Builders of web-tensioning, counterbalance and delicate clamping stations need a small pneumatic cylinder whose force follows the air pressure exactly, even when it has stood still or moves very slowly. Ordinary cylinders stick and then jump, which tears webs and marks parts. The need is for a double-acting, anti-stiction air cylinder.

The host supplies dry, oil-free, filtered air and the valves, and guides the load on its own slide. The load may turn the rod. This is a premium product: consistent force matters more than price. About 1,500 a year are wanted, in all strokes together. The maker is a small machine shop that works only metal; anything else is bought ready to fit. It can pay for one modest dedicated tool.

| Item | Target or limit |
|---|---|
| Force at 0.7 MPa, before friction | 581 N push, 526 N pull |
| Stroke | 25 mm |
| Running friction | at most 2% of the force |
| Starting pressure, level, unloaded | at most 0.005 MPa |
| Air lost while holding, 0.35 MPa, 20 °C | at most 4.5 l/min |
| Speed, unloaded | 500 mm/s |
| Load on a level outside guide | 59 kg, reaching either end at up to 55 mm/s |
| Cross-section | within 55 x 55 mm |
| Length, rod in / out | at most 160 / 185 mm |
| Mass | at most 800 g |
| Surroundings | -20 to +90 °C |
| Mounting, both ends | four M6 x 1, 10 mm deep, on a 40 mm square about the rod |
| Air ports | two M5 x 0.8 on one side, 39 mm from the front, 11.6 mm from the rear, 13.5 mm from one edge |
| Load connection | M5 x 0.8 female thread, 8 mm deep |
| Switch grooves, other three sides | 5.4 mm mouth, 7.1 mm inside, 4.4 mm deep; for a later version with switches |

**Design reasoning**

**What 0.005 MPa allows**

The forces fix the main diameters. 581 N at 0.7 MPa needs 830 mm², a 32.5 mm bore. The pull is 55 N less, which is 78.5 mm² of rod, so the rod is 10 mm.

The starting pressure decides the seals. 0.005 MPa on 830 mm² is 4.1 N for everything that rubs. A rubber lip round the piston is 102 mm long. Pressed on with only 0.1 N/mm, and with friction of 0.5 after standing, it takes 5 N by itself. A rolling diaphragm slides on nothing, but a double-acting cylinder needs two of them and still needs a rod seal. I choose gaps instead: no rubber slides, and a little air is lost all the time.

The gap has to survive -20 to +90 °C. Carbon-graphite runs dry, but in an aluminium bore the difference in shrinkage over 40 K is 19e-6 x 32.5 x 40 = 0.025 mm, more than the gap I want, and the piston would seize. Borosilicate glass expands almost as graphite does. The shop works neither, so piston and liner are bought as a matched set, with 0.016 mm between them on the diameter. Laminar flow, pi D h³ (p1² - p2²) / (24 mu L p2), with h = 0.008 mm and L = 18.5 mm between the chamfers, gives about 0.75 l/min at 0.35 MPa. With the piston lying against the wall it is 2.5 times that, 1.9 l/min.

**Holding glass without squeezing it**

The obvious layout clamps the liner between two end caps. Cooling by 40 K, the aluminium would shorten on the glass by 20e-6 x 40, and at 63 GPa that is up to 50 MPa of stress before any clamping load. So the glass floats. Each head has a spigot with an O-ring inside the liner, and a 68 mm spacer tube keeps the heads apart. The liner is 64.5 mm long and has at least 0.5 mm of end room at 20 °C.

Heads, liner and piston slide as one cartridge into a single through bore of 44 mm, between two DIN 472 circlips. One bore cut in one pass keeps both heads in line. Bolted covers would compete with the M6 mounting holes for the corners. There is 0.4 mm of play in the stack so that the second circlip can spring home; in use, air pushes each head out to its circlip. If a liner seal fails, pressure acts on the full 44 mm: 0.7 x 1,521 = 1.1 kN. The 1.8 mm lip outside the groove shears at 1,065 / (pi x 46.5 x 1.8) = 4 MPa.

The body is 50 mm square. Milling six undercut grooves in every one is slow work, so the one dedicated tool is an extrusion die, and other strokes are only other saw lengths. The grooves are the tight spot: 0.7 mm of metal stays between their rounded floors and the circlip grooves, and the same beside the M6 threads.

Each port opens into a ring groove round its head, between two O-rings, so the heads need no turning into position. From there, 2.5 mm drillings lead to the chamber. At 500 mm/s the air in them moves at 830 x 500 / 4.9 = 85 m/s, far below the speed of sound.

**A rod that may lean**

A piston fixed rigidly to a guided rod would bind in a 0.016 mm gap. I put a ball joint between them, and it also lets the load turn the rod. The 10 mm ball has its centre within the piston's length, so thrust from a leaning rod does not lever the piston over. Two phosphor bronze seats, cap and pad, are clamped face to face with 0.1 mm of end play and rubbed with dry MoS2. They bear 581 / 43 = 14 MPa pushing and 526 / 28 = 19 MPa pulling.

The rod runs in a short, graphite-filled bronze bush with up to 0.04 mm of play over 10 mm, so it can lean 4 mrad to meet the piston.

That lean decides the rod seal. A carbon-graphite sleeve 16 mm long, with a gap of 0.015 to 0.022 mm on the rod, can itself differ from the rod by only about 1 mrad. On a fixed flat face the other 3 mrad would lift one edge of a 12 mm land by 0.036 mm, and the seal would be lost. So the sleeve lies on a swivel ring. It slides on the ring's flat land, and the ring's spherical nose turns in the 90 degree cone of a bronze seat. Sphere and cone meet at 2 x 8 x cos 45° = 11.3 mm, the middle of the working land, so air presses the sleeve on with only 0.7 x pi/4 x (11.3² - 10²) = 15 N. A spring adds 3 N for when there is no air. I estimate under 2 N of drag on the rod at full pressure. The sleeve leaks about 1.8 l/min at its widest gap, lying against the rod.

**Metals and bought parts**

At this volume most round parts are turned from bar: heads in nickel-plated 6061, rod and ball stud in stainless 303. The rod is ground, since its diameter sets a seal gap. The coupling is aluminium to keep the moving mass low. Its M5 stem passes through the piston, and the nut takes 1.6 N m, about 1.6 / (0.2 x 0.005) = 1,600 N. The aluminium outgrows the graphite when hot. I estimate that at 100 °C and full pull only about 0.26 kN of clamping is left, so the torque must be kept. Even then, torque tightening scatters by about a quarter, 0.4 kN, which can take all of it. A spring washer under the nut, not in the model yet, has to make up for that.

Bought besides the piston set are the sleeve, guide bush, circlips, O-rings, gasket, washer, nut and the two end bumpers. These are nitrile washers of 90 Shore A, rated from -25 to 100 °C, because ordinary polyurethane ends near 80 °C. Full push loads the front one with 2.4 MPa, full pull the rear one with 2.0 MPa. The graphite never touches a stop. There are no cables; two air hoses are all that connects.

**Putting it together**

The front head is filled first: bush, seal seat, swivel ring, sleeve, spring, retainer, bumper, O-rings. The ball stud goes through the cap into the rod, the coupling closes the joint, and the piston follows, still in its glass. Rod and liner then meet the front head in the open, where the glass can be seen going onto its O-ring. Spacer and rear head complete the cartridge. The rear circlip goes into the body, the cartridge in from the front, the front circlip last. For service the front circlip comes out first. Piston and liner are replaced as a pair.

**Check against the brief**

- Force: met, 581 N and 526 N before friction.
- Stroke: met, 25 mm between the unsqueezed bumpers.
- Running friction and starting pressure: to be tested. The seal's share is estimated at 1.8 N at full pressure and 0.3 N without air.
- Air lost: about 3.7 l/min at worst, pulling, when piston and rod both leak; to be tested. In the cold the rod shrinks away from its sleeve by 0.005 mm, and the rod leak rises.
- Speed: to be tested; the drillings allow it.
- 59 kg load: the push moves it. Stopping it from 55 mm/s is 0.09 J, which the bumpers should take on top of the air force; to be tested, also at -20 °C, where stiffer rubber raises the peak. I estimate a peak of 1.3 kN on bumper and circlip, which less the air force leaves up to 0.8 kN in the ball joint. Faster or heavier needs the host's own stops.
- Cross-section: met, 50 x 50 mm. Length: met, 142 and 167 mm.
- Mass: met, about 0.71 kg.
- Temperature: the rubber is rated for it. At 90 °C the rod grows by 13e-6 x 10 x 70 = 0.009 mm in its sleeve, which leaves 0.006 mm of the smallest gap. The piston clamp when hot stays open until the spring washer is drawn, and is to be tested.
- Mounting, ports and rod thread: met, as given.
- Switch grooves: mouth, greatest width and depth are met, but the floor's round corners leave the full 7.1 mm only just under the lips; the fit of a switch is to be tested.
- Cost: not costed; the cylinder and the die have to be priced before release. The matched set and the hand-lapped swivel ring are accepted for a premium product.

With its ports shut the cylinder drifts under load, because both chambers leak. For a load that can sink, as in a counterbalance, the host's slide must have a spring-applied clamp, strong enough for that load, that grips whenever the air is shut off or fails. The clamp is part of the host's slide, not of the cylinder, so a sheet packed with each cylinder must demand it and forbid such loads without it. That sheet has still to be written, and the buyer has still to be asked whether the host's slide can have the clamp; until then this hazard is open.

I accept these weak spots: The ball joint has 0.1 mm of lost motion on reversal. Side loads belong in the host's guide. The 0.7 mm walls under the grooves have to absorb about 0.3 mm of extrusion and centring error, so the chuck jaws locate on the grooves. This one stays open: at worst 0.4 mm is left, and its strength under the circlip's peak load has yet to be worked out.

design.py (build123d, millimetres) builds the pieces and their assembly, and ends with product, the parts list, where each made piece names the folder of its shop programs. Its other words: bodies: what moves as one, the first standing still; joins: how the copies of a body hold; joints: a tree, each at 0 in the pose drawn; flexible: thin and springy; stops: copies that meet at the end of a range; springs: their two ends; order: each copy with the way it comes from, and how far; show: about six seconds of the product at work; stands: false if it is held, hung or bolted down; mounted: what a wall, door or bench holds; carries: the load of its use; yearly: how many are made in a year; spec: the ratings, loads, sizes and flows of such a product; drives: what moves each axis; tools: tool points with their payload.

FILE: design.py
"""Anti-stiction air cylinder: 32.5 bore, 25 stroke, double acting, 0.7 MPa.

A graphite piston runs dry in a glass liner, and the rod in a floating graphite sleeve. Both seal by their gap alone.
Heads, liner and piston go into the body's one through bore as a cartridge, between two circlips.
The front face of the body is at y = 0. The rod is drawn fully out.
"""
from math import cos, pi, radians, tan

from build123d import *


# Ratings
BORE = 32.5
STROKE = 25
PRESSURE = 0.7  # MPa
FRICTION = 0.02  # of the load, at most

# Threads: diameter, pitch
M5, M5_PITCH = 5, 0.8
M6, M6_PITCH = 6, 1
M14, M14_PITCH = 14, 1
M5_DRILL, M6_DRILL, M14_DRILL = M5 - M5_PITCH, M6 - M6_PITCH, M14 - M14_PITCH
M5_SINK, M6_SINK = 5.6, 6.5
CARBIDE_POINT, HSS_POINT = 140, 118
EDGE = 0.3  # broken edges
LEAD = 0.5  # lead-in chamfers

# Body: an extrusion with six sensor slots, shared with the version that has a piston magnet; this model has none
SIDE = 50
LENGTH = 110 + STROKE
CORNER_R = 5
CORE_D = 43  # as extruded
SLOT_PITCH = 27.4
SLOT_MOUTH, SLOT_W, SLOT_DEPTH = 5.4, 7.1, 4.4
SLOT_LIP, SLOT_LIP_ROOT, SLOT_FLOOR_R, SLOT_LIP_R = 0.9, 1.4, 2.8, 0.3  # the lips slope underneath, and their edges are rounded
SLOT_SIDES = (0, 90, 180)  # top, left, bottom
MOUNT_PITCH = 40  # four M6 in each end face
MOUNT_DEPTH, MOUNT_DRILL_DEPTH = 10, 13.5
PORT_FRONT, PORT_REAR = 39, 11.6  # ports for M5 x 0.8 air fittings, each from its own end face
PORT_FROM_EDGE, PORT_DEPTH = 13.5, 10  # off centre, where the wall is thick enough for the thread
PORT_OFFSET = SIDE / 2 - PORT_FROM_EDGE
MOUTH_D, MOUTH_L, CLIP_LAND = 45.6, 1.4, 1.8  # the mouth narrows at 30 degrees, to lead the O-rings in and give the circlip its full shoulder
SEAT_D, CLIP_GROOVE_D, CLIP_GROOVE_W = 44, 46.5, 1.85  # bore and groove for a DIN 472 44 x 1.75 circlip; 0.7 of wall stays under the slots
RELIEF_D, RELIEF_W, RAMP = 45, 6, 1.3  # the bore widens at the ports and behind the grooves, so that the O-rings pass unhurt

# Circlip, DIN 472: outside as fitted, thickness, widest and narrowest section, lug height, eye, half the angle between the eyes
HEAD_CLIP = dict(d=CLIP_GROOVE_D, t=1.75, back=4.2, neck=2, lug=5.6, eye=2.5, spread=24)
HEAD_CLIP_TURN = 4

# O-rings and their grooves
CORD, RING_GROOVE_W, RING_EDGE = 1.5, 2, 0.15
HEAD_RING, LINER_RING, SEAL_RING = 41.5, 30, 13.5
RING_STRETCH = 0.1

# Heads
HEAD_D = SEAT_D - 0.1
HEAD_RECESS = CLIP_LAND + HEAD_CLIP["t"]
ROD_HOLE_D, ROD_HOLE_L, ROD_HOLE_EDGE = 10.8, 2, 0.15
GALLERY_D, GALLERY_W = 40, 4  # ring groove under the port
RING_FROM_PORT, PORT_TO_SHOULDER = 5.5, 8
PILOT_D, PILOT_L = 39.6, 1.5  # centres the spacer
SPIGOT_D, SPIGOT_L, SPIGOT_RING = BORE - 0.2, 5.5, 3  # carries the liner, and stays clear of the glass at 100 C
PORT_TO_SPIGOT = PORT_TO_SHOULDER + PILOT_L
AIR_D, AIR_R, AIR_PAST = 2.5, 13, 1.5  # drillings from gallery to chamber
BUMPER_D, BUMPER_HOLE, BUMPER_T, BUMPER_SEAT = 22, 12, 4, 2  # backed and met over its face: 2.4 MPa from the full push
BUMPER_SEAT_D, BARB, BARB_LAND, UNDERCUT_L = 22.2, 0.5, 0.2, 0.4  # the seat's barb keeps the bumper in
VENT_DEPTH = 1  # a channel under the rear bumper lets the air reach the whole piston at the end of the stroke
NUT_POCKET_D, NUT_POCKET_DEPTH = 11, 7.5
FRONT_PORT_Z, REAR_PORT_Z = PORT_FRONT - HEAD_RECESS, PORT_REAR - HEAD_RECESS
FRONT_HEAD_L = FRONT_PORT_Z + PORT_TO_SPIGOT + SPIGOT_L
REAR_HEAD_L = REAR_PORT_Z + PORT_TO_SPIGOT + SPIGOT_L

# Spacer: holds the heads apart, so that nothing clamps the glass
SPACER_D, SPACER_WALL, SPACER_EDGE = 43, 1.5, 0.2
SEAT_PLAY = 0.4  # lets the second circlip spring home; the air then holds each head against its circlip
SPACER_L = LENGTH - PORT_FRONT - PORT_REAR - 2 * PORT_TO_SHOULDER - SEAT_PLAY

# Rod guide
ROD_BORE = 10
BUSH_D, BUSH_L, BUSH_PRESS = 13, 10, 0.04  # a stock sintered bush, s7 in H7; short, so that the rod can lean 4 mrad toward the piston
BUSH_BORE = ROD_BORE + 0.025  # sized after pressing
BUSH_SUNK = 0.5  # the seal seat shuts the bush in

# Rod seal: the sleeve floats on a narrow land close round the rod, so air and spring press it on with under 20 N
# The land is the face of a swivel ring, whose spherical nose lies in the seat's cone, so the sleeve also leans with the rod
POCKET_D, CHAMBER_D = 16, 16.6  # for the seal seat; for sleeve and spring
POCKET_FLOOR = ROD_HOLE_L + BUSH_L + BUSH_SUNK
SEAL_SEAT_D, SEAL_SEAT_HOLE, SEAL_SEAT_L = POCKET_D - 0.1, 10.4, 4.5
LAND_D, LAND_L = 12, 0.5  # the swivel ring's outside, and how far it stands out of the seat
SWIVEL_L, SWIVEL_R, SWIVEL_CENTRE = 1.9, 8, 4  # the sphere's centre lies behind the land, inside the sleeve
SOCKET_ANGLE = 90  # meets the sphere at the land's mean diameter, so the air adds no load to the ring
SOCKET_D = 2 * (SWIVEL_R / cos(radians(SOCKET_ANGLE / 2)) - (LAND_L + SWIVEL_CENTRE) * tan(radians(SOCKET_ANGLE / 2)))
SLEEVE_D, SLEEVE_L = 16, 16
SLEEVE_Z = POCKET_FLOOR + SEAL_SEAT_L + LAND_L
RETAINER_D, RETAINER_HOLE, RETAINER_L, RETAINER_PRESS = 20, 11, 4, 0.04  # shuts the chamber, flush under the front bumper
RETAINER_Z = FRONT_HEAD_L - BUMPER_SEAT - RETAINER_L
SPRING_D, SPRING_WIRE, SPRING_COILS, SPRING_FREE = 15.5, 1.2, 4, 13  # 3 N: keeps the sleeve on its land without air
SPRING_L = RETAINER_Z - SLEEVE_Z - SLEEVE_L

# Liner and piston: a matched set of borosilicate glass and carbon-graphite, which expand alike
LINER_D, LINER_L = 36.5, 64.5  # short of both heads
LINER_LEAD, LINER_LEAD_L = 0.5, 0.9
PISTON_D, PISTON_L = BORE - 0.016, 19.05  # the gap leaks 0.7 to 1.7 l/min at 0.34 MPa
PISTON_RECESS_D, PISTON_WEB, PISTON_HOLE, PISTON_RECESS_R = 25.8, 7.9, 5.1, 1
GASKET_D, GASKET_T = 10, 1
GASKET_SEAT_D, GASKET_SEAT_DEPTH = 12, 0.8  # squeezes the gasket by a fifth when the coupling seats on the web
WASHER_D, WASHER_HOLE, WASHER_T = 25, 5.3, 1.5  # covers the whole rear bumper
NUT_AF, NUT_H, NUT_CROWN = 8, 4.7, 0.9  # ISO 4032

# Rod
ROD_D = ROD_BORE - 0.015  # paired with its sleeve, to a gap of 0.022 at most
ROD_IN = 7  # stands out when retracted
ROD_OUT = ROD_IN + STROKE
ROD_L = 86
ROD_FLATS, ROD_FLATS_L = 7.9, 5.1
BEVEL_ANGLE, TIP_BEVEL, SHOULDER_BEVEL = 30, 0.2, 0.55  # on each flat's front edge, and on the crest of its shoulder
ROD_THREAD, ROD_INNER_THREAD, ROD_DRILL_PAST = 8, 10, 3  # M5 x 0.8, depths

# Ball joint: two bronze seats of the ball's own radius are clamped face to face; the end play keeps the largest ball free in the smallest seats
BALL_D, BALL_PLAY = 10, 0.1
NECK_D, STUD_THREAD_L = 7, 8.5
M5_RELIEF_D, M5_RELIEF_W = 3.8, 1.6
KEY_AF, KEY_DEPTH, KEY_DRILL_D, KEY_DRILL_DEPTH = 3, 3, 3.1, 4
BALL_FLAT = 4.5  # from the ball's centre to the face with the key socket, which lies free in the pad's hole
COUPLING_D, COUPLING_FLATS = 22, 20
CAP_FLANGE, CAP_SPIGOT, CAP_HOLE, CAP_GAP = 3, 6.5, 7.8, 0.2
CAP_BORE, CAP_BORE_DEPTH = BALL_D + 0.4, 3  # clears the ball's equator
BALL_DEPTH = 2  # from the face where cap and pad meet to the ball's centre
PAD_D, PAD_HOLE, PAD_T = M14_DRILL - 0.3, 5.5, 3.5  # loose in the coupling, so that the ball centres it before the cap clamps it
M14_RELIEF_D, M14_RELIEF_W = 12.5, 2
COUPLING_THREAD, COUPLING_FLATS_L = 8, 5
COUPLING_FLOOR = CAP_SPIGOT - CAP_GAP + PAD_T
STEM_L, STEM_THREAD_L = 16, 8.5

# Places along the axis
AXIS_Z = SIDE / 2
FRONT_BUMPER_Y = HEAD_RECESS + FRONT_HEAD_L - BUMPER_SEAT
REAR_BUMPER_Y = LENGTH - HEAD_RECESS - REAR_HEAD_L + BUMPER_SEAT
LINER_Y = (FRONT_BUMPER_Y + REAR_BUMPER_Y - LINER_L) / 2
SPACER_Y = PORT_FRONT + PORT_TO_SHOULDER + SEAT_PLAY / 2
CAP_Y = FRONT_BUMPER_Y + BUMPER_T
COUPLING_Y = CAP_Y + CAP_FLANGE + CAP_GAP
PAD_Y = CAP_Y + CAP_FLANGE + CAP_SPIGOT
BALL_Y = PAD_Y - BALL_DEPTH
NUT_Y = REAR_BUMPER_Y - BUMPER_T - STROKE
WASHER_Y = NUT_Y - WASHER_T
WEB_Y = WASHER_Y - PISTON_WEB
COUPLING_L = WEB_Y - COUPLING_Y
ROD_END_Y = ROD_L - ROD_OUT
NECK_L = BALL_Y - ROD_END_Y

UP = (Align.CENTER, Align.CENTER, Align.MIN)


def point_length(d, point=CARBIDE_POINT):
    """Length of a drill's point."""
    return d / 2 / tan(radians(point / 2))


def drill(d, depth, point=CARBIDE_POINT):
    """A blind hole down from z = 0, with the drill's point."""
    with BuildPart() as hole:
        with BuildSketch(Plane.XZ):
            Polygon((0, 0), (0, -depth - point_length(d, point)), (d / 2, -depth), (d / 2, 0), align=None)
        revolve(axis=Axis.Z)
    return hole.part


def bore(d, depth, lead):
    """A flat-bottomed bore, or a thread at its major diameter, down from z = 0, with its lead-in."""
    with BuildPart() as hole:
        with BuildSketch(Plane.XZ):
            Polygon((0, 0), (0, -depth), (d / 2, -depth), (d / 2, -lead), (d / 2 + lead, 0), align=None)
        revolve(axis=Axis.Z)
    return hole.part


def groove(root_d, outside_d, middle, width, edge=0):
    """The ring of metal that a groove takes, with its broken edges."""
    half = [(root_d / 2, width / 2), (outside_d / 2 - edge, width / 2), (outside_d / 2 + edge + EDGE, width / 2 + (2 * edge + EDGE if edge else 0))]
    with BuildPart() as ring:
        with BuildSketch(Plane.XZ):
            Polygon(*[(r, middle - z) for r, z in half], *[(r, middle + z) for r, z in reversed(half)], align=None)
        revolve(axis=Axis.Z)
    return ring.part


def facing_down(z):
    return Plane(origin=(0, 0, z), x_dir=(1, 0, 0), z_dir=(0, 0, -1))


def flats(across, start, length):
    """What two spanner flats take, above and below the axis."""
    with BuildPart() as cut:
        with BuildSketch(Plane.XY.offset(start)):
            with GridLocations(0, 2 * across, 1, 2):
                Rectangle(2 * across, across)
        extrude(amount=length)
    return cut.part


def washer(d, hole, t):
    with BuildPart() as part:
        with BuildSketch():
            Circle(d / 2)
            Circle(hole / 2, mode=Mode.SUBTRACT)
        extrude(amount=t)
    return part.part


def body_section():
    """The extrusion. The port side, +x, has no slots."""
    half = [(SLOT_W / 2, SLOT_DEPTH), (SLOT_W / 2, SLOT_LIP_ROOT), (SLOT_MOUTH / 2, SLOT_LIP), (SLOT_MOUTH / 2, 0), (SLOT_W / 2, 0), (SLOT_W / 2, -SLOT_LIP)]
    with BuildSketch() as slot:
        Polygon(*[(x, SIDE / 2 - depth) for x, depth in half], *[(-x, SIDE / 2 - depth) for x, depth in reversed(half)], align=None)
        fillet([corner for corner in slot.vertices() if corner.Y > SIDE / 2 - SLOT_DEPTH / 2], SLOT_LIP_R)
        fillet(slot.vertices().group_by(Axis.Y)[0], SLOT_FLOOR_R)
    with BuildSketch() as section:
        RectangleRounded(SIDE, SIDE, CORNER_R)
        Circle(CORE_D / 2, mode=Mode.SUBTRACT)
        with Locations(*[Rot(0, 0, side) for side in SLOT_SIDES]):
            with GridLocations(SLOT_PITCH, 0, 2, 1):
                add(slot.sketch, mode=Mode.SUBTRACT)
    return section.sketch


def mouth_outline():
    """An end of the bore as (radius, depth below the end face): lead-in, lip, and the ramp behind the circlip groove."""
    seat, behind_clip = SEAT_D / 2, CLIP_LAND + CLIP_GROOVE_W
    return [(MOUTH_D / 2, 0), (seat, MOUTH_L), (seat, CLIP_LAND), (RELIEF_D / 2, behind_clip), (seat, behind_clip + RAMP)]


def relief_outline(port):
    """The bore's relief at a port as (radius, depth below the end face)."""
    seat, relief, half = SEAT_D / 2, RELIEF_D / 2, RELIEF_W / 2
    return [(seat, port - half - RAMP), (relief, port - half), (relief, port + half), (seat, port + half + RAMP)]


def make_body():
    """Front face at z = 0, rear face at z = -LENGTH."""
    ends = ((Plane.XY, PORT_FRONT), (facing_down(-LENGTH), PORT_REAR))
    with BuildPart() as blank:
        with BuildSketch():
            RectangleRounded(SIDE, SIDE, CORNER_R)
        extrude(amount=-LENGTH)
        chamfer(blank.edges().filter_by(Plane.XY), EDGE)
    with BuildPart() as body:
        extrude(body_section(), amount=LENGTH, dir=(0, 0, -1))
        add(blank.part, mode=Mode.INTERSECT)
        Hole(SEAT_D / 2)
        for end, port in ends:
            # Mouth, port relief and circlip groove
            outline = mouth_outline() + relief_outline(port)
            with BuildSketch(Plane(origin=end.origin, x_dir=end.x_dir, z_dir=end.y_dir)):
                Polygon((0, 0), *outline, (0, outline[-1][1]), align=None)
                with Locations((0, CLIP_LAND)):
                    Rectangle(CLIP_GROOVE_D / 2, CLIP_GROOVE_W, align=Align.MIN)
            revolve(axis=Axis.Z, mode=Mode.SUBTRACT)
            # Mounting holes
            with Locations(end), GridLocations(MOUNT_PITCH, MOUNT_PITCH, 2, 2):
                add(drill(M6_DRILL, MOUNT_DRILL_DEPTH), mode=Mode.SUBTRACT)
                add(bore(M6, MOUNT_DEPTH, (M6_SINK - M6) / 2), mode=Mode.SUBTRACT)
        # Air ports
        with Locations(Plane.YZ.offset(SIDE / 2)), Locations((PORT_OFFSET, -PORT_FRONT), (PORT_OFFSET, PORT_REAR - LENGTH)):
            add(bore(M5, PORT_DEPTH, (M5_SINK - M5) / 2), mode=Mode.SUBTRACT)
    return body.part


def head_outline(port):
    """A head's outside as (radius, z), from the outer face over shoulder and pilot to the spigot's face."""
    shoulder, root = port + PORT_TO_SHOULDER, port + PORT_TO_SPIGOT
    tip = root + SPIGOT_L
    return [(HEAD_D / 2 - EDGE, 0), (HEAD_D / 2, EDGE), (HEAD_D / 2, shoulder - EDGE), (HEAD_D / 2 - EDGE, shoulder),
            (PILOT_D / 2, shoulder), (PILOT_D / 2, root - LEAD), (PILOT_D / 2 - LEAD, root),
            (SPIGOT_D / 2, root), (SPIGOT_D / 2, tip - LEAD), (SPIGOT_D / 2 - LEAD, tip)]


def ring_grooves(port):
    """A head's O-ring grooves as (root diameter, outside diameter, middle): on the spigot, and on each side of the port."""
    return [(LINER_RING + RING_STRETCH, SPIGOT_D, port + PORT_TO_SPIGOT + SPIGOT_RING),
            *[(HEAD_RING + RING_STRETCH, HEAD_D, port + side * RING_FROM_PORT) for side in (1, -1)]]


def bumper_seat_outline():
    """A bumper's seat as (radius, depth below the spigot's face): lead-in, barb, undercut."""
    r = BUMPER_SEAT_D / 2
    return [(r, 0), (r - BARB, BARB), (r - BARB, BARB + BARB_LAND), (r, BUMPER_SEAT - UNDERCUT_L), (r, BUMPER_SEAT)]


def pocket_outline():
    """The front head's bore as (radius, z): retainer seat, chamber, a ramp for the O-ring, pocket of the seal seat, bush seat."""
    retainer, chamber, pocket, bush, mouth = RETAINER_D / 2, CHAMBER_D / 2, POCKET_D / 2, BUSH_D / 2, RETAINER_Z + RETAINER_L
    ramp = POCKET_FLOOR + SEAL_SEAT_L
    return [(retainer + EDGE, mouth), (retainer, mouth - EDGE), (retainer, RETAINER_Z), (chamber + EDGE, RETAINER_Z), (chamber, RETAINER_Z - EDGE),
            (chamber, ramp + LEAD), (pocket, ramp - LEAD), (pocket, POCKET_FLOOR), (bush + EDGE, POCKET_FLOOR), (bush, POCKET_FLOOR - EDGE), (bush, ROD_HOLE_L)]


def head(port, air_to):
    """What both heads share. Outer face at z = 0; the radial air hole ends at the radius air_to."""
    outline = head_outline(port)
    tip = outline[-1][1]
    with BuildPart() as part:
        with BuildSketch(Plane.XZ):
            Polygon((0, 0), *outline, (0, tip), align=None)
        revolve(axis=Axis.Z)
        for root_d, outside_d, middle in ring_grooves(port):
            add(groove(root_d, outside_d, middle, RING_GROOVE_W, RING_EDGE), mode=Mode.SUBTRACT)
        with BuildSketch(Plane.XZ):
            Polygon((0, tip - BUMPER_SEAT), *[(r, tip - depth) for r, depth in reversed(bumper_seat_outline())], (0, tip), align=None)
        revolve(axis=Axis.Z, mode=Mode.SUBTRACT)
        # Air way: gallery under the port, a drilling inward, and one along the axis that opens outside the bumper
        add(groove(GALLERY_D, HEAD_D, port, GALLERY_W), mode=Mode.SUBTRACT)
        with Locations(Plane(origin=(GALLERY_D / 2, 0, port), z_dir=(1, 0, 0))):
            add(drill(AIR_D, GALLERY_D / 2 - air_to, HSS_POINT), mode=Mode.SUBTRACT)
        with Locations((AIR_R, 0, tip)):
            add(drill(AIR_D, tip - port + AIR_PAST, HSS_POINT), mode=Mode.SUBTRACT)
    return part.part


def make_front_head():
    """Its radial air hole runs on into the chamber, and so feeds the room inside the bumper."""
    with BuildPart() as part:
        add(head(FRONT_PORT_Z, CHAMBER_D / 2 - LEAD))
        # Seal chamber, bush seat, rod hole
        with BuildSketch(Plane.XZ):
            Polygon((0, ROD_HOLE_L), *reversed(pocket_outline()), (0, FRONT_HEAD_L - BUMPER_SEAT), align=None)
        revolve(axis=Axis.Z, mode=Mode.SUBTRACT)
        with Locations(facing_down(0)):
            add(bore(ROD_HOLE_D, ROD_HOLE_L, ROD_HOLE_EDGE), mode=Mode.SUBTRACT)
    return part.part


def make_rear_head():
    with BuildPart() as part:
        add(head(REAR_PORT_Z, AIR_R))
        # Room for the piston nut, and the channel that leads to it under the bumper
        with Locations((0, 0, REAR_HEAD_L)):
            Hole(NUT_POCKET_D / 2, NUT_POCKET_DEPTH)
        with BuildSketch(Plane.XY.offset(REAR_HEAD_L)):
            Rectangle(AIR_R, AIR_D, align=(Align.MIN, Align.CENTER))
        extrude(amount=-BUMPER_SEAT - VENT_DEPTH, mode=Mode.SUBTRACT)
    return part.part


def make_spacer():
    with BuildPart() as spacer:
        add(washer(SPACER_D, SPACER_D - 2 * SPACER_WALL, SPACER_L))
        chamfer(spacer.edges().filter_by(GeomType.CIRCLE), SPACER_EDGE)
    return spacer.part


def rod_bevels():
    """The bevels of a flat as (radius, z, depth): each starts at that place and runs out toward the rear."""
    return [(ROD_FLATS / 2 - TIP_BEVEL, 0, TIP_BEVEL), (ROD_D / 2 - SHOULDER_BEVEL, ROD_FLATS_L, SHOULDER_BEVEL)]


def make_rod():
    """Tip at z = 0. Both ends are tapped M5: one for the load, one for the ball stud."""
    with BuildPart() as rod:
        Cylinder(ROD_D / 2, ROD_L, align=UP)
        chamfer(rod.edges().filter_by(GeomType.CIRCLE), EDGE)
        for end, depth in ((facing_down(0), ROD_THREAD), (Plane.XY.offset(ROD_L), ROD_INNER_THREAD)):
            with Locations(end):
                add(drill(M5_DRILL, depth + ROD_DRILL_PAST), mode=Mode.SUBTRACT)
                add(bore(M5, depth, (M5_SINK - M5) / 2), mode=Mode.SUBTRACT)
        add(flats(ROD_FLATS, 0, ROD_FLATS_L), mode=Mode.SUBTRACT)
        with BuildSketch(Plane.YZ):
            for r, z, depth in rod_bevels():
                Polygon((r, z), (r + 2 * depth, z), (r + 2 * depth, z + 2 * depth / tan(radians(BEVEL_ANGLE))), align=None)
            mirror(about=Plane.YZ)
        extrude(amount=ROD_D / 2, both=True, mode=Mode.SUBTRACT)
    return rod.part


def make_ball_stud():
    """Centre of the ball at z = 0, thread toward -z."""
    with BuildPart() as stud:
        Sphere(BALL_D / 2)
        split(bisect_by=Plane.XY.offset(BALL_FLAT), keep=Keep.BOTTOM)
        with Locations((0, 0, -NECK_L)):
            Cylinder(NECK_D / 2, NECK_L, align=UP)
        with Locations((0, 0, -NECK_L - STUD_THREAD_L)):
            Cylinder(M5 / 2, STUD_THREAD_L, align=UP)
        chamfer(stud.edges().sort_by(Axis.Z)[0], LEAD)
        add(groove(M5_RELIEF_D, M5, -NECK_L - M5_RELIEF_W / 2, M5_RELIEF_W), mode=Mode.SUBTRACT)
        # Socket for a 3 mm hexagon key
        with Locations((0, 0, BALL_FLAT)):
            add(drill(KEY_DRILL_D, KEY_DRILL_DEPTH), mode=Mode.SUBTRACT)
        with BuildSketch(Plane.XY.offset(BALL_FLAT)):
            RegularPolygon(KEY_AF / 2, 6, major_radius=False)
        extrude(amount=-KEY_DEPTH, mode=Mode.SUBTRACT)
    return stud.part


def make_ball_cap():
    """Stop face at z = 0. Its seat takes the pull of the ball; its end clamps the pad on the coupling's floor."""
    end = CAP_FLANGE + CAP_SPIGOT
    with BuildPart() as cap:
        Cylinder(COUPLING_D / 2, CAP_FLANGE, align=UP)
        chamfer(cap.edges().filter_by(GeomType.CIRCLE), EDGE)
        with Locations((0, 0, CAP_FLANGE)):
            Cylinder(M14 / 2, CAP_SPIGOT, align=UP)
        chamfer(cap.edges().sort_by(Axis.Z)[-1], LEAD)
        add(groove(M14_RELIEF_D, M14, CAP_FLANGE + M14_RELIEF_W / 2, M14_RELIEF_W), mode=Mode.SUBTRACT)
        Hole(CAP_HOLE / 2)
        with Locations((0, 0, end)):
            Hole(CAP_BORE / 2, CAP_BORE_DEPTH)
        with Locations((0, 0, end - BALL_DEPTH - BALL_PLAY / 2)):
            Sphere(BALL_D / 2, mode=Mode.SUBTRACT)
        add(flats(COUPLING_FLATS, 0, CAP_FLANGE), mode=Mode.SUBTRACT)
    return cap.part


def make_ball_pad():
    """The face that meets the cap at z = 0. Its seat takes the push of the ball."""
    with BuildPart() as pad:
        add(washer(PAD_D, PAD_HOLE, PAD_T))
        chamfer(pad.edges().filter_by(GeomType.CIRCLE).group_by(SortBy.RADIUS)[-1], EDGE)
        with Locations((0, 0, BALL_PLAY / 2 - BALL_DEPTH)):
            Sphere(BALL_D / 2, mode=Mode.SUBTRACT)
    return pad.part


def make_coupling():
    """Mouth at z = 0, stem toward +z."""
    with BuildPart() as coupling:
        Cylinder(COUPLING_D / 2, COUPLING_L, align=UP)
        chamfer(coupling.edges().filter_by(GeomType.CIRCLE), EDGE)
        with Locations((0, 0, COUPLING_L)):
            Cylinder(M5 / 2, STEM_L, align=UP)
        chamfer(coupling.edges().sort_by(Axis.Z)[-1], LEAD)
        with Locations(facing_down(0)):
            add(bore(M14, COUPLING_THREAD, EDGE), mode=Mode.SUBTRACT)
            Hole(M14_DRILL / 2, COUPLING_FLOOR)
        add(flats(COUPLING_FLATS, 0, COUPLING_FLATS_L), mode=Mode.SUBTRACT)
    return coupling.part


def make_piston():
    """A cup, open toward the rod, rim at z = 0."""
    with BuildPart() as piston:
        Cylinder(PISTON_D / 2, PISTON_L, align=UP)
        chamfer(piston.edges().filter_by(GeomType.CIRCLE), EDGE)
        Cylinder(PISTON_RECESS_D / 2, PISTON_L - PISTON_WEB, align=UP, mode=Mode.SUBTRACT)
        fillet(piston.edges(Select.LAST).filter_by(GeomType.CIRCLE).sort_by(Axis.Z)[-1], PISTON_RECESS_R)
        with Locations((0, 0, PISTON_L - PISTON_WEB)):
            Cylinder(GASKET_SEAT_D / 2, GASKET_SEAT_DEPTH, align=UP, mode=Mode.SUBTRACT)
        Hole(PISTON_HOLE / 2)
        chamfer(piston.edges(Select.LAST).filter_by(GeomType.CIRCLE).sort_by(Axis.Z)[0], EDGE)
    return piston.part


def make_gap_sleeve():
    with BuildPart() as sleeve:
        add(washer(SLEEVE_D, ROD_BORE, SLEEVE_L))
        chamfer(sleeve.edges().filter_by(GeomType.CIRCLE), EDGE)
    return sleeve.part


def make_seal_seat():
    """Back at z = 0. The swivel ring lies in its conical socket."""
    with BuildPart() as seat:
        Cylinder(SEAL_SEAT_D / 2, SEAL_SEAT_L, align=UP)
        chamfer(seat.edges().filter_by(GeomType.CIRCLE), EDGE)
        with Locations((0, 0, SEAL_SEAT_L)):
            CounterSinkHole(SEAL_SEAT_HOLE / 2, SOCKET_D / 2, counter_sink_angle=SOCKET_ANGLE)
        add(groove(SEAL_RING + RING_STRETCH, SEAL_SEAT_D, SEAL_SEAT_L / 2, RING_GROOVE_W, RING_EDGE), mode=Mode.SUBTRACT)
    return seat.part


def make_swivel_ring():
    """Spherical nose at z = 0. The gap sleeve lies on its other end, the flat, ground land."""
    with BuildPart() as ring:
        add(washer(LAND_D, SEAL_SEAT_HOLE, SWIVEL_L))
        with Locations((0, 0, SWIVEL_L + SWIVEL_CENTRE)):
            Sphere(SWIVEL_R, mode=Mode.INTERSECT)
    return ring.part


def make_sleeve_spring():
    return washer(SPRING_D, SPRING_D - 2 * SPRING_WIRE, SPRING_L)


def make_retainer():
    with BuildPart() as retainer:
        add(washer(RETAINER_D + RETAINER_PRESS, RETAINER_HOLE, RETAINER_L))
        chamfer(retainer.edges().filter_by(GeomType.CIRCLE), EDGE)
    return retainer.part


def make_liner():
    with BuildPart() as liner:
        add(washer(LINER_D, BORE, LINER_L))
        chamfer(liner.edges().filter_by(GeomType.CIRCLE).group_by(SortBy.RADIUS)[-1], EDGE)
        # Ground lead-ins for the O-rings and the piston
        with Locations(Plane.XY, facing_down(LINER_L)):
            Cone(BORE / 2 + LINER_LEAD, BORE / 2, LINER_LEAD_L, align=UP, mode=Mode.SUBTRACT)
    return liner.part


def make_guide_bush():
    with BuildPart() as bush:
        add(washer(BUSH_D + BUSH_PRESS, BUSH_BORE, BUSH_L))
        chamfer(bush.edges().filter_by(GeomType.CIRCLE), EDGE)
    return bush.part


def circlip(d, t, back, neck, lug, eye, spread):
    """An internal circlip as fitted, open toward +x."""
    r = d / 2
    offset = (back - neck) / 2
    inside_r = r - back + offset
    with BuildPart() as clip:
        with BuildSketch():
            # Tapered ring, cut open between the eyes
            Circle(r)
            with Locations((offset, 0)):
                Circle(inside_r, mode=Mode.SUBTRACT)
            Polygon((0, 0), (d, -d * tan(radians(spread))), (d, d * tan(radians(spread))), align=None, mode=Mode.SUBTRACT)
            # Lugs and eyes
            with PolarLocations(r - lug / 2, 2, -spread, 4 * spread):
                with Locations((lug / 2, 0)):
                    SlotCenterToCenter(lug, lug)
                Circle(eye / 2, mode=Mode.SUBTRACT)
            Circle(r, mode=Mode.INTERSECT)
        extrude(amount=t)
        inside = clip.faces().filter_by(GeomType.CYLINDER).sort_by(SortBy.AREA)[-2]
        fillet(inside.edges().filter_by(Axis.Z), neck / 2)
    return clip.part


def make_head_circlip():
    return circlip(**HEAD_CLIP)


def o_ring(inside_d):
    with BuildPart() as ring:
        Torus((inside_d + CORD) / 2, CORD / 2)
    return ring.part


def make_head_o_ring():
    return o_ring(HEAD_RING)


def make_liner_o_ring():
    return o_ring(LINER_RING)


def make_seat_o_ring():
    return o_ring(SEAL_RING)


def make_bumper():
    return washer(BUMPER_D, BUMPER_HOLE, BUMPER_T)


def make_piston_gasket():
    return washer(GASKET_D, M5, GASKET_T)


def make_piston_washer():
    return washer(WASHER_D, WASHER_HOLE, WASHER_T)


def make_piston_nut():
    with BuildPart() as crown:
        Cylinder(NUT_AF / 2 + 1, NUT_H, align=UP)
        chamfer(crown.edges().filter_by(GeomType.CIRCLE), NUT_CROWN)
    with BuildPart() as nut:
        with BuildSketch():
            RegularPolygon(NUT_AF / 2, 6, major_radius=False)
        extrude(amount=NUT_H)
        add(crown.part, mode=Mode.INTERSECT)
        Hole(M5 / 2)
    return nut.part


def rearward(y, turn=0):
    """On the axis at y, with the piece's z toward the rear; turn lifts its x."""
    return Pos(0, y, AXIS_Z) * Rot(-90, 0, 0) * Rot(0, 0, -turn)


def forward(y, turn=0):
    """On the axis at y, with the piece's z toward the rod's tip; turn lifts its x."""
    return Pos(0, y, AXIS_Z) * Rot(90, 0, 0) * Rot(0, 0, turn)


if __name__ == "__main__":
    head_circlip, head_o_ring, liner_o_ring, bumper = make_head_circlip(), make_head_o_ring(), make_liner_o_ring(), make_bumper()
    assembly = Compound(children=[
        forward(0) * make_body(),  # Body-1
        rearward(HEAD_RECESS) * make_front_head(),  # Front head-1
        forward(LENGTH - HEAD_RECESS) * make_rear_head(),  # Rear head-1
        rearward(CLIP_LAND, HEAD_CLIP_TURN) * head_circlip,  # Head circlip-1
        forward(LENGTH - CLIP_LAND, HEAD_CLIP_TURN) * head_circlip,  # Head circlip-2
        *[rearward(port + side * RING_FROM_PORT) * head_o_ring for port in (PORT_FRONT, LENGTH - PORT_REAR) for side in (-1, 1)],  # Head O-ring
        rearward(PORT_FRONT + PORT_TO_SPIGOT + SPIGOT_RING) * liner_o_ring,  # Liner O-ring-1
        rearward(LENGTH - PORT_REAR - PORT_TO_SPIGOT - SPIGOT_RING) * liner_o_ring,  # Liner O-ring-2
        rearward(SPACER_Y) * make_spacer(),  # Spacer-1
        rearward(LINER_Y) * make_liner(),  # Liner-1
        rearward(FRONT_BUMPER_Y) * bumper,  # Bumper-1
        forward(REAR_BUMPER_Y) * bumper,  # Bumper-2
        rearward(HEAD_RECESS + ROD_HOLE_L) * make_guide_bush(),  # Guide bush-1
        rearward(HEAD_RECESS + POCKET_FLOOR) * make_seal_seat(),  # Seal seat-1
        rearward(HEAD_RECESS + POCKET_FLOOR + SEAL_SEAT_L / 2) * make_seat_o_ring(),  # Seat O-ring-1
        rearward(HEAD_RECESS + SLEEVE_Z - SWIVEL_L) * make_swivel_ring(),  # Swivel ring-1
        rearward(HEAD_RECESS + SLEEVE_Z) * make_gap_sleeve(),  # Gap sleeve-1
        rearward(HEAD_RECESS + SLEEVE_Z + SLEEVE_L) * make_sleeve_spring(),  # Sleeve spring-1
        rearward(HEAD_RECESS + RETAINER_Z) * make_retainer(),  # Retainer-1
        rearward(-ROD_OUT) * make_rod(),  # Rod-1
        rearward(BALL_Y) * make_ball_stud(),  # Ball stud-1
        rearward(CAP_Y) * make_ball_cap(),  # Ball cap-1
        rearward(PAD_Y) * make_ball_pad(),  # Ball pad-1
        rearward(COUPLING_Y) * make_coupling(),  # Coupling-1
        rearward(WEB_Y + (GASKET_SEAT_DEPTH - GASKET_T) / 2) * make_piston_gasket(),  # Piston gasket-1
        rearward(WASHER_Y - PISTON_L) * make_piston(),  # Piston-1
        rearward(WASHER_Y) * make_piston_washer(),  # Piston washer-1
        rearward(NUT_Y) * make_piston_nut(),  # Piston nut-1
    ])


def thread(male, d, pitch, start, end):
    return {"male": male, "d": d, "pitch": pitch, "from": [0, 0, start], "to": [0, 0, end]}


def put(copy, way, travel):
    return {"put": [copy], "from": way, "travel": travel}


FRONT, REAR = [0, -1, 0], [0, 1, 0]
PUSH = round(PRESSURE * pi / 4 * BORE**2)  # 581 N
PULL = round(PRESSURE * pi / 4 * (BORE**2 - ROD_BORE**2))  # 526 N
ROD_TIP = [0, -ROD_OUT, AXIS_Z]
PISTON_SET = "matched piston and cylinder set, 32.5 bore: carbon-graphite piston in a borosilicate glass liner 64.5 long"

product = {
    "name": "Anti-stiction air cylinder, 32.5 bore x 25 stroke",
    "yearly": 1500,  # an estimate, for this bore in all strokes
    "pieces": {
        "Body": {"folder": "body", "material": "aluminium 6063-T6", "finish": "#26272b anodised"},
        "Front head": {"folder": "front_head", "material": "aluminium 6061-T6", "finish": "nickel"},
        "Rear head": {"folder": "rear_head", "material": "aluminium 6061-T6", "finish": "nickel"},
        "Spacer": {"folder": "spacer", "material": "aluminium 6061-T6", "finish": "aluminium"},
        "Seal seat": {"folder": "seal_seat", "material": "phosphor bronze", "finish": "bronze"},
        "Swivel ring": {"folder": "swivel_ring", "material": "stainless steel 303", "finish": "stainless steel"},
        "Sleeve spring": {"folder": "sleeve_spring", "material": "stainless steel 304", "finish": "stainless steel"},
        "Retainer": {"folder": "retainer", "material": "aluminium 6061-T6", "finish": "aluminium"},
        "Rod": {"folder": "rod", "material": "stainless steel 303", "finish": "stainless steel",
                "threads": [thread(False, M5, M5_PITCH, 0, ROD_THREAD), thread(False, M5, M5_PITCH, ROD_L, ROD_L - ROD_INNER_THREAD)]},
        "Ball stud": {"folder": "ball_stud", "material": "stainless steel 303", "finish": "stainless steel",
                      "threads": [thread(True, M5, M5_PITCH, -NECK_L - M5_RELIEF_W, -NECK_L - STUD_THREAD_L)]},
        "Ball cap": {"folder": "ball_cap", "material": "phosphor bronze", "finish": "bronze",
                     "threads": [thread(True, M14, M14_PITCH, CAP_FLANGE + M14_RELIEF_W, CAP_FLANGE + CAP_SPIGOT)]},
        "Ball pad": {"folder": "ball_pad", "material": "phosphor bronze", "finish": "bronze"},
        "Coupling": {"folder": "coupling", "material": "aluminium 6061-T6", "finish": "nickel",
                     "threads": [thread(False, M14, M14_PITCH, 0, COUPLING_THREAD), thread(True, M5, M5_PITCH, COUPLING_L + STEM_L - STEM_THREAD_L, COUPLING_L + STEM_L)]},
        # The set is sold as a unit, each piston ground to its own glass and leak-tested in it. The shop works neither glass nor graphite
        "Piston": {"bought": PISTON_SET, "material": "carbon-graphite", "finish": "#2b2b2d graphite", "grams": 17.75},
        "Liner": {"bought": PISTON_SET, "material": "glass", "finish": "clear", "grams": 31},
        "Gap sleeve": {"bought": "carbon-graphite bush 10x16x16, bore honed, ends lapped", "material": "carbon-graphite", "finish": "#2b2b2d graphite", "grams": 3.5},
        "Guide bush": {"bought": "graphite-filled sintered bronze bush 10x13x10", "material": "sintered bronze", "finish": "bronze", "grams": 3.6},
        "Head circlip": {"bought": "internal circlip DIN 472 44x1.75", "material": "spring steel", "finish": "blackened steel", "flexible": True, "grams": 6},
        "Head O-ring": {"bought": "ORING 41.5x1.5", "material": "rubber NBR"},
        "Liner O-ring": {"bought": "ORING 30x1.5", "material": "rubber NBR"},
        "Seat O-ring": {"bought": "ORING 13.5x1.5", "material": "rubber NBR"},
        "Bumper": {"bought": "NBR bumper washer 12x22x4, 90 Shore A, -25 to 100 C", "material": "rubber NBR", "finish": "black rubber", "grams": 1.3},
        "Piston gasket": {"bought": "NBR sealing washer 5x10x1", "material": "rubber NBR", "finish": "black rubber", "grams": 0.1},
        "Piston washer": {"bought": "fender washer 5.3x25x1.5", "material": "stainless steel", "finish": "stainless steel", "grams": 5.5},
        "Piston nut": {"bought": "ISO4032 M5", "finish": "stainless steel"},
    },
    "bodies": {
        "barrel": ["Body-1"],
        "piston": ["Piston-1", "Coupling-1", "Ball cap-1", "Ball pad-1", "Piston gasket-1", "Piston washer-1", "Piston nut-1"],
        "rod": ["Rod-1", "Ball stud-1"],
    },
    "joins": [["Guide bush-1", "Front head-1", "press"], ["Retainer-1", "Front head-1", "press"],
              ["Bumper-1", "Front head-1", "snap"], ["Bumper-2", "Rear head-1", "snap"], ["Head circlip-1", "Body-1", "snap"], ["Head circlip-2", "Body-1", "snap"],
              ["Ball stud-1", "Rod-1", "glue"], ["Ball cap-1", "Coupling-1", "glue"], ["Piston nut-1", "Coupling-1", "glue"]],  # screwed, with removable threadlocker
    "joints": [
        {"name": "stroke", "type": "slide", "on": "barrel", "moves": "piston", "at": [0, BALL_Y, AXIS_Z], "axis": FRONT, "range": [-STROKE, 0]},
        # A ball joint: it also tilts 2 degrees, which rod guide and liner use only to take up their misalignment
        {"name": "spin", "type": "hinge", "on": "piston", "moves": "rod", "at": [0, BALL_Y, AXIS_Z], "axis": FRONT},
    ],
    "springs": [{"copy": "Sleeve spring-1", "from": ["barrel", [0, HEAD_RECESS + SLEEVE_Z + SLEEVE_L, AXIS_Z]], "to": ["barrel", [0, HEAD_RECESS + RETAINER_Z, AXIS_Z]]}],
    # The bumpers bear the full air force and an impact of 0.1 J on top: 0.8 kg at 500 mm/s, or 59 kg at 55 mm/s. More needs the host machine's own stops.
    "stops": [{"joint": "stroke", "at": 0, "between": ["Ball cap-1", "Bumper-1"]},
              {"joint": "stroke", "at": -STROKE, "between": ["Piston washer-1", "Bumper-2"]}],
    # Air only, dry and free of oil, to 0.7 MPa: the rear port extends, the front port retracts. Valve, regulator and stop circuit are the host machine's.
    "drives": [{"joint": "stroke", "by": ["Liner-1", "Piston-1"], "rated": PUSH, "peak": PUSH, "speed": 500, "brake": False}],
    "tools": [{"on": "Rod-1", "at": ROD_TIP, "payload_kg": round(PUSH / 9.81)}],
    "order": [
        # The swivel ring is lapped into its seat and stays with it; the socket is rubbed with dry MoS2
        {"group": "seal seat", "steps": [{"put": ["Seal seat-1"]}, put("Seat O-ring-1", REAR, 6)]},
        {"group": "front head", "steps": [
            {"put": ["Front head-1"]}, put("Guide bush-1", REAR, 55), put("@seal seat", REAR, 42), put("Swivel ring-1", REAR, 38), put("Gap sleeve-1", REAR, 36),
            put("Sleeve spring-1", REAR, 20), put("Retainer-1", REAR, 10), put("Bumper-1", REAR, 10),
            put("Head O-ring-1", REAR, 25), put("Head O-ring-2", REAR, 15), put("Liner O-ring-1", REAR, 10)]},
        {"group": "rear head", "steps": [
            {"put": ["Rear head-1"]}, put("Bumper-2", FRONT, 10),
            put("Head O-ring-4", FRONT, 25), put("Head O-ring-3", FRONT, 15), put("Liner O-ring-2", FRONT, 10)]},
        # The ball's seats are rubbed with dry MoS2, and the piston never leaves its glass.
        # Stud 1.2 N m, by its key socket against the rod's flats; cap 4 N m, by the flats, with the ball pressed into the pad;
        # nut 1.6 N m, which keeps the piston clamped at 100 C, with the glass slid back off the cap's flats
        {"group": "coupling", "steps": [{"put": ["Coupling-1"]}, put("Ball pad-1", FRONT, 12)]},
        {"group": "piston and rod", "steps": [
            {"put": ["Ball cap-1"]}, put("Ball stud-1", REAR, 25), put("Rod-1", FRONT, 15), put("@coupling", REAR, 15), put("Piston gasket-1", REAR, 20),
            {"put": ["Piston-1", "Liner-1"], "from": REAR, "travel": 45}, put("Piston washer-1", REAR, 40), put("Piston nut-1", REAR, 40)]},
        # Every fit of the glass is made in the open; heads and spacer then shield it on its way into the body
        {"group": "cartridge", "steps": [{"put": ["@front head"]}, put("@piston and rod", REAR, 95), put("Spacer-1", REAR, 70), put("@rear head", REAR, 12)]},
        {"put": ["Body-1"]}, put("Head circlip-2", REAR, 10), put("@cartridge", FRONT, LENGTH), put("Head circlip-1", FRONT, 40),
    ],
    "show": [{"move": {"stroke": -STROKE}, "seconds": 1.2}, {"move": {"stroke": 0}, "seconds": 2.5, "steady": True},
             {"move": {"spin": 180}, "seconds": 1.1}, {"move": {"stroke": -STROKE}, "seconds": 0.6}, {"move": {"stroke": 0}, "seconds": 0.6}],
    "carries": [{"on": ["Rod-1"], "newtons": PUSH, "way": REAR}],
    "stands": False,
    "mounted": ["Body-1"],
    "spec": {
        "size": [SIDE, LENGTH + ROD_OUT, SIDE],
        "grams": 707.5,
        "mates": [["Body-1", "M6"], ["Body-1", "holes 40"], ["Body-1", "M5"], ["Rod-1", "M5"]],
        "work": [{"drive": "stroke", "by": "fluid", "out": "stroke", "travel": STROKE, "newtons": round((1 - FRICTION) * PUSH), "rated": PUSH}],
        "loads": [{"in": "Liner-1", "bar": 10 * PRESSURE}, {"on": "Rod-1", "newtons": PULL, "way": FRONT, "at": ROD_TIP}],
        "flows": [
            {"of": "air", "bar": 10 * PRESSURE, "in": [SIDE / 2 - 1, LENGTH - PORT_REAR, AXIS_Z + PORT_OFFSET], "out": [AIR_R, REAR_BUMPER_Y - BUMPER_T, AXIS_Z], "bore": 2},
            {"of": "air", "bar": 10 * PRESSURE, "in": [SIDE / 2 - 1, PORT_FRONT, AXIS_Z + PORT_OFFSET], "out": [AIR_R, CAP_Y, AXIS_Z], "bore": 2},
        ],
    },
}
